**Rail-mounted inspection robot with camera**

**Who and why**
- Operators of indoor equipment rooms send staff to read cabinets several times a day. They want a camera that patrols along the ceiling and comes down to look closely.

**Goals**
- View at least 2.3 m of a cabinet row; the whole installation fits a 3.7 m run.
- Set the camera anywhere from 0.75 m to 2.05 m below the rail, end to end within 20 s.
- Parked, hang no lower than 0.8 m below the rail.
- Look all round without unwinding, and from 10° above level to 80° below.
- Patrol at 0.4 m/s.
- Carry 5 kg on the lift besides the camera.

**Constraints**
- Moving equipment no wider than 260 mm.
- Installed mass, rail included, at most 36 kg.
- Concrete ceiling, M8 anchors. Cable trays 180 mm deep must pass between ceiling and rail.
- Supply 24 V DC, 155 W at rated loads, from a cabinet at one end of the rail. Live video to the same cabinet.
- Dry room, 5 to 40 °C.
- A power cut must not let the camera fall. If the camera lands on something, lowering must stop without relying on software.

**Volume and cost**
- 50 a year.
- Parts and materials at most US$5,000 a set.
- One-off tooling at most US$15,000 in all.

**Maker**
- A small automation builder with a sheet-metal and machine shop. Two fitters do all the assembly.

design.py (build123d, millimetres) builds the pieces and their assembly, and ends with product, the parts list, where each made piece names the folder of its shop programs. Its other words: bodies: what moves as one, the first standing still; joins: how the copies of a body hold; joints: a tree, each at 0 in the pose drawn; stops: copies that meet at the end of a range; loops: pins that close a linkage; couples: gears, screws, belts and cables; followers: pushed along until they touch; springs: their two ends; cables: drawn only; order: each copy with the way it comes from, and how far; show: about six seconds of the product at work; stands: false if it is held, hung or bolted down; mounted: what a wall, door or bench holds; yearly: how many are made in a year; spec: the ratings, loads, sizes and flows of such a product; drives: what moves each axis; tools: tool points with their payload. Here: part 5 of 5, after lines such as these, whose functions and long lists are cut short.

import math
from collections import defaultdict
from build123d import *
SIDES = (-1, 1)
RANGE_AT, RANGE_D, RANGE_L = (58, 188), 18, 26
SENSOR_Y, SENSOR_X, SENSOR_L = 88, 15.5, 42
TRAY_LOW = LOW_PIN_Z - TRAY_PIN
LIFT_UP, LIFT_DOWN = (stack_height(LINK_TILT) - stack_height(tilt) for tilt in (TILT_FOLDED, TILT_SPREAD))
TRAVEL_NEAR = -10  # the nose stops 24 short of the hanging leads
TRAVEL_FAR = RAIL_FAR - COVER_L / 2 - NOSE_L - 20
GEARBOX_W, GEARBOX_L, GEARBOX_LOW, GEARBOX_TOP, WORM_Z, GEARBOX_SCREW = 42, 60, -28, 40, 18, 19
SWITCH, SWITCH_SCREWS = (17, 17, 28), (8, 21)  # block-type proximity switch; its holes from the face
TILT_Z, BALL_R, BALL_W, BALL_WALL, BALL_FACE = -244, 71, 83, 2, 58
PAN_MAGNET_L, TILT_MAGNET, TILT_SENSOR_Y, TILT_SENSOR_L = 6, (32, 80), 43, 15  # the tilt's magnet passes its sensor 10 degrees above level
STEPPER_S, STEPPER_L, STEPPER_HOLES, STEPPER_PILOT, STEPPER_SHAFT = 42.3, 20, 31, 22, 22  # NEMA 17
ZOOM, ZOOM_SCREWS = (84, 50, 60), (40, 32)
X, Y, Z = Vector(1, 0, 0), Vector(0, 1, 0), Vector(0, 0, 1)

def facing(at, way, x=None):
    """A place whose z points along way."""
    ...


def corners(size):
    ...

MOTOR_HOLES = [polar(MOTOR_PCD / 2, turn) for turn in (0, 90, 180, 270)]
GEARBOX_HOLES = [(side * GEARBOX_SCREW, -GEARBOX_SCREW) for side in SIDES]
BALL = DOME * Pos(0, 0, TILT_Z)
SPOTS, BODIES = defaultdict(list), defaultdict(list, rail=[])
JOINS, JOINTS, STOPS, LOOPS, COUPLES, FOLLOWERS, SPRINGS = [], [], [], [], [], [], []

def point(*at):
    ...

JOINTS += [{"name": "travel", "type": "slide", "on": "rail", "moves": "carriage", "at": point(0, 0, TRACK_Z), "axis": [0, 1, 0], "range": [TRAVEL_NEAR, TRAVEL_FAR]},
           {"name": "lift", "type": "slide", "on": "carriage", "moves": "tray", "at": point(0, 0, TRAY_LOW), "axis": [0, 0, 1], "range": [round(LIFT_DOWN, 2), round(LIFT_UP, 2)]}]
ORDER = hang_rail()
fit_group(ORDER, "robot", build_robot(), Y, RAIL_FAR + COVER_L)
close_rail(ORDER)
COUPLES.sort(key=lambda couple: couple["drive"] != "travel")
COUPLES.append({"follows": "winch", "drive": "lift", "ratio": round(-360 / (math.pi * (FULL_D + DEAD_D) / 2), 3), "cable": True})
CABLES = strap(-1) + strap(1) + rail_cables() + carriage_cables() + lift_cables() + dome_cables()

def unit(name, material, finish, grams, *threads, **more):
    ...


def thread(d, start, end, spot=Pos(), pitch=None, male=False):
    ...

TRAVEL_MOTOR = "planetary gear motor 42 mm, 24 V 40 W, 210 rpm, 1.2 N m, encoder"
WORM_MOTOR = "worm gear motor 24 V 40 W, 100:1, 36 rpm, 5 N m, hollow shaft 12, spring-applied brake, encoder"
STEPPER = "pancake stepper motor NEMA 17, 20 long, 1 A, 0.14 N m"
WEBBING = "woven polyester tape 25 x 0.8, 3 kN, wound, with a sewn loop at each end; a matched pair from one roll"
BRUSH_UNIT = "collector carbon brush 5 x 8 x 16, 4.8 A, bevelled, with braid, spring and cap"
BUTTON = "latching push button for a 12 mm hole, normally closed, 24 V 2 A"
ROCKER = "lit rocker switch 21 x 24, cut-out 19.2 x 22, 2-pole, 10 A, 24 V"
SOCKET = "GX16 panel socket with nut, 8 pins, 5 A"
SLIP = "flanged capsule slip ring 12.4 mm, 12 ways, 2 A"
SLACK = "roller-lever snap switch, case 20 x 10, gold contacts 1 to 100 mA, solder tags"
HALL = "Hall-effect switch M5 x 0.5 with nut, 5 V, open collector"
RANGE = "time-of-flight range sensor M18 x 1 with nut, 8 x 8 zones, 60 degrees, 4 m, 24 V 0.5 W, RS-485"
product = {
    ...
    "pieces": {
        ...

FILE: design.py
        "Travel motor": unit(TRAVEL_MOTOR, "steel", "steel", 720, *[thread(4, 0, -8, Pos(at)) for at in MOTOR_HOLES]),
        "Travel motor shaft": unit(TRAVEL_MOTOR, "steel C45", "steel", 14),
        "Stepper": unit(STEPPER, "laminated steel", "black paint", 128, *[thread(3, 0, -4.5, Pos(at)) for at in corners((STEPPER_HOLES, STEPPER_HOLES))]),
        "Stepper shaft": unit(STEPPER, "stainless steel 303", "steel", 5),
        "Winch motor": unit(WORM_MOTOR, "aluminium and steel", "dark grey paint", 1150, *[thread(4, side * GEARBOX_W / 2, side * (GEARBOX_W / 2 - 10), Pos(at)) for at in GEARBOX_HOLES for side in SIDES]),
        "Winch motor hub": unit(WORM_MOTOR, "steel", "steel", 64),
        "Strap coil": unit(WEBBING, "fabric", "black fabric", 43, flexible=True),
        "Strap tail": unit(WEBBING, "fabric", "black fabric", 1, flexible=True),
        "Feed terminal": unit("feed terminal for a two-pole conductor rail, 24 V 16 A", "PA66", "grey plastic", 30),
        "Head-end modem": unit("DC power-line Ethernet modem 24 V 3 W, flanged case", "ABS", "grey plastic", 70),
        "Network coupler": unit("RJ45 in-line coupler", "ABS", "#e9dfb8 plastic", 8),
        "Blue network plug": unit("RJ45 plug with blue boot", "PVC", "#2a55a0 plastic", 3),
        "White network plug": unit("RJ45 plug with white boot", "PVC", "white plastic", 3),
        "Power plug": unit("keyed DC plug, 2 poles, 24 V 10 A", "PA66", "black plastic", 20),
        "Position tag": unit("passive on-metal RFID tag 20 x 2, self-adhesive", "ABS", "black plastic", 1),
        "Tag reader": unit("RFID read head 13.56 MHz, 24 V 1 W, RS-485, flanged", "ABS", "black plastic", 45),
        "Brush": unit(BRUSH_UNIT, "copper-graphite", "dark grey", 2.5),
        "Brush spring": unit(BRUSH_UNIT, "spring steel", "steel", 0.2, flexible=True),
        "Brush cap": unit(BRUSH_UNIT, "brass", "brass", 0.9),
        "Travel limit switch": unit("inductive proximity sensor M8 x 1, 4 mm, PNP normally closed, 24 V", "stainless steel", "stainless steel", 14, thread(8, 0, SENSOR_L, pitch=1, male=True)),
        "Lift limit switch": unit("inductive proximity sensor 17 x 17 x 28, two M3 inserts, 5 mm, PNP normally closed, 24 V", "ABS", "black plastic", 20, *[thread(3, 0, -8, facing((SWITCH[0] / 2, 0, -back), X)) for back in SWITCH_SCREWS]),
        "Slack switch": unit(SLACK, "PBT", "black plastic", 1.6),
        "Slack switch lever": unit(SLACK, "stainless steel 301", "stainless steel", 0.25),
        "Range sensor": unit(RANGE, "PBT", "black plastic", 14, thread(RANGE_D, 0, -RANGE_L, pitch=1, male=True)),
        "Range sensor nut": unit(RANGE, "PBT", "black plastic", 0.9, thread(RANGE_D, 0, 4, pitch=1)),
        "Tilt home sensor": unit(HALL, "stainless steel", "stainless steel", 2, thread(5, 0, TILT_SENSOR_L, pitch=0.5, male=True)),
        "Tilt home sensor nut": unit(HALL, "stainless steel", "stainless steel", 0.4, thread(5, 0, 2.5, pitch=0.5)),
        "Controller": unit("single-board computer 85 x 56, 24 V 6 W, two Ethernet ports and RS-485", "FR4", "green plastic", 60),
        "Modem": unit("DC power-line Ethernet modem module 48 x 70, 24 V 3 W", "FR4", "green plastic", 35),
        "Stop button": unit(BUTTON, "stainless steel 304", "dark grey steel", 5.8, thread(12, 0, -12, pitch=0.75, male=True)),
        "Stop button nut": unit(BUTTON, "brass", "nickel", 1.1, thread(12, 0, 3, pitch=0.75)),
        "Rocker housing": unit(ROCKER, "PA66", "black plastic", 5.2),
        "Rocker": unit(ROCKER, "PC", "red plastic", 1.8),
        "Panel socket": unit(SOCKET, "zinc alloy", "nickel", 12, thread(16, 0, 11.5, pitch=1, male=True)),
        "Panel socket nut": unit(SOCKET, "brass", "nickel", 1.4, thread(16, 0, 2, pitch=1)),
        "Lead plug": unit("GX aviation plug GX16-8, 8 contacts, 7 mm cable, 200 V, 5 A", "zinc alloy", "blackened steel", 24, thread(16, 4.5, 11.5, pitch=1)),
        "Dome connector": unit("keyed M8 cable plug and socket, 8 ways, 1.5 A, in an adhesive clip", "PA66", "black plastic", 14),
        "Slip ring": unit(SLIP, "ABS", "black plastic", 6),
        "Slip ring rotor": unit(SLIP, "ABS", "black plastic", 2),
        "Zoom block": unit("network zoom camera block, 20x, 12 V 5 W", "aluminium and glass", "black paint", 260, *[thread(3, 0, -5, facing((x, y, -ZOOM[2] / 2), -Z)) for x, y in corners(ZOOM_SCREWS)]),
        "Glass": unit("coated glass window 62 x 2", "glass", "clear", 15),
    },
    "bodies": dict(BODIES),
    "joins": JOINS,
    "joints": JOINTS,

    "stops": [{"joint": "travel", "at": TRAVEL_NEAR, "between": ["Striker-1", "Buffer-1"]},
              {"joint": "travel", "at": TRAVEL_FAR, "between": ["Striker-2", "Buffer-2"]},
              *[{"joint": "lift", "at": round(LIFT_UP, 2), "between": [post, "Lift box-1"]} for post in ("Stop post-1", "Stop post-2")],
              # Past the lower limit switch the sliders meet the slots' ends, the straps go slack, and the slack switches stop the winch
              {"joint": "lift", "at": round(LIFT_DOWN, 2), "between": ["Slider stud-1", "Slide rail-1"]},
              *STOPS],
    "loops": LOOPS,
    "couples": COUPLES,
    "followers": FOLLOWERS,
    "springs": SPRINGS,
    # Travel: 1.2 N m on a 23 mm radius; it asks 20 N. The driven wheel carries 42 N of weight and 89 N of the springs, and grips with 0.6 of that.
    #   Braking unloads it: it then grips 61 N with the lift up and 45 N with it down. Below -500 the controller halves speed and acceleration.
    # Lift: 5 N m, and 7.1 at the bridge's highest current limit, on the full coil's 30.4 mm radius; the controller sets that limit just over the load.
    #   The speed is the mean of 86 to 115 mm/s
    # Pan and tilt: 0.14 N m through 4:1.
    "drives": [{"joint": "travel", "by": ["Travel motor-1", "Travel motor shaft-1"], "rated": 45, "peak": 55, "speed": 500},
               {"joint": "lift", "by": ["Winch motor-1", "Winch motor hub-1"], "rated": 160, "peak": 230, "speed": 100, "brake": True},
               {"joint": "pan", "by": ["Stepper-2", "Stepper shaft-2"], "rated": 0.3, "peak": 0.5, "speed": 160},
               {"joint": "tilt", "by": ["Stepper-1", "Stepper shaft-1"], "rated": 0.3, "peak": 0.5, "speed": 120}],
    "tools": [{"on": "Tray-1", "at": point(0, 0, TRAY_LOW), "payload_kg": 5},
              {"on": "Glass-1", "at": point((BALL * Pos(BALL_FACE, 0)).position), "payload_kg": 0}],
    # Supply rails
    #   24 V, 10 A, from the cabinet's supply, breaker, door relay and emergency stop, which is the one within reach from the floor: power plug, drop lead,
    #     feed terminal, head-end modem, the two conductor strips, four brushes and the carriage's drive board.
    #   24 V, 8 A: behind that board's main fuse; 6.4 A at the rated loads. It feeds the modem (1 A fuse, modem lead) and, through a choke that keeps
    #     the power-line signal off the capacitors, the controller, range sensors, stop button and limit switches (1.5 A fuse).
    #   24 V switched: behind that board's relay, whose coil the stop button (stop lead) holds in. It feeds the travel bridge and, by a 5 A fuse,
    #     the link lead, the GX16 plug and the rocker switch, the lift's drive board; from there a 1.5 A fuse, the camera lead and the slip ring
    #     feed the dome board (1.5 A fuse). A stop or a power cut drops the relay: all four drives lose their supply, the lift's brake falls on,
    #     and the relay's back contact brakes the travel motor through 4.7 ohm, in 50 to 80 mm.
    #   12 V, 2 A: a converter on the dome board for the steppers alone; both take 0.7 A running, and 1.9 A at their peak.
    #   12 V, 1 A: a second one for the zoom block, 0.42 A.
    #   5 V, 0.5 A: a converter on each board, for its controller chip, RS-485, encoder and home sensors.
    # Drives and sensors
    #   Travel motor, 2.4 A, 3.4 A peak: DRV8874 (1.6 W at 2.4 A; it reports current and faults) on Drive board-2, motor lead; its encoder and
    #     both limit switches have a lead each. That board's slack socket carries a plug that bridges the limit gates, so that the robot
    #     can creep on a flag; its camera socket stays free.
    #   Winch motor, 2.4 A, 3.4 A peak: DRV8874 on Drive board-1, motor lead; brake, 0.2 A: that board's FET, brake lead;
    #     encoder and both limit switches have a lead each. Each limit switch gates its own way at the bridge's inputs, and both slack switches
    #     lie in series in the lowering one, so either end or a slack strap stops the winch whatever the firmware does.
    #     Its stop socket carries a bridging plug, its bus lead only the data, and its modem and onward sockets stay free.
    #   Pan and tilt steppers: a DRV8848 each on the dome board, four-core leads. Each has its own current: 0.3 A a phase standing, 0.6 A running
    #     (the rated torque) and 1 A only to accelerate. The closed dome so sheds 8 W standing and 14 W with both running, 12 and 23 K over the air.
    #     The pan's Hall switch sits on that board, and the tilt's has a lead to it.
    #   Tag reader, and two range sensors that look down ahead of and behind the mast: RS-485 leads to the controller.
    #   Zoom block: 12 V and Ethernet through the cable trunnion.
    #   Ethernet runs in the camera, link and bus leads to the controller, and by the two modems over the strips to the network lead.
    "cables": CABLES,
    "order": ORDER,
    "show": [{"move": {"travel": 700}, "seconds": 1.6},
             {"move": {"lift": -900, "pan": -100}, "seconds": 2},
             {"move": {"pan": 80, "tilt": 50}, "seconds": 1.2},
             {"move": {"lift": 0, "tilt": 0, "pan": 0}, "seconds": 1.6},
             {"move": {"travel": 0}, "seconds": 1.6}],
    "stands": False,
    "mounted": [copy for copy in BODIES["rail"] if copy.startswith(("Hanger", "Anchor"))],
    "spec": {"grams": 29300, "volts": 24, "watts": 155},
}
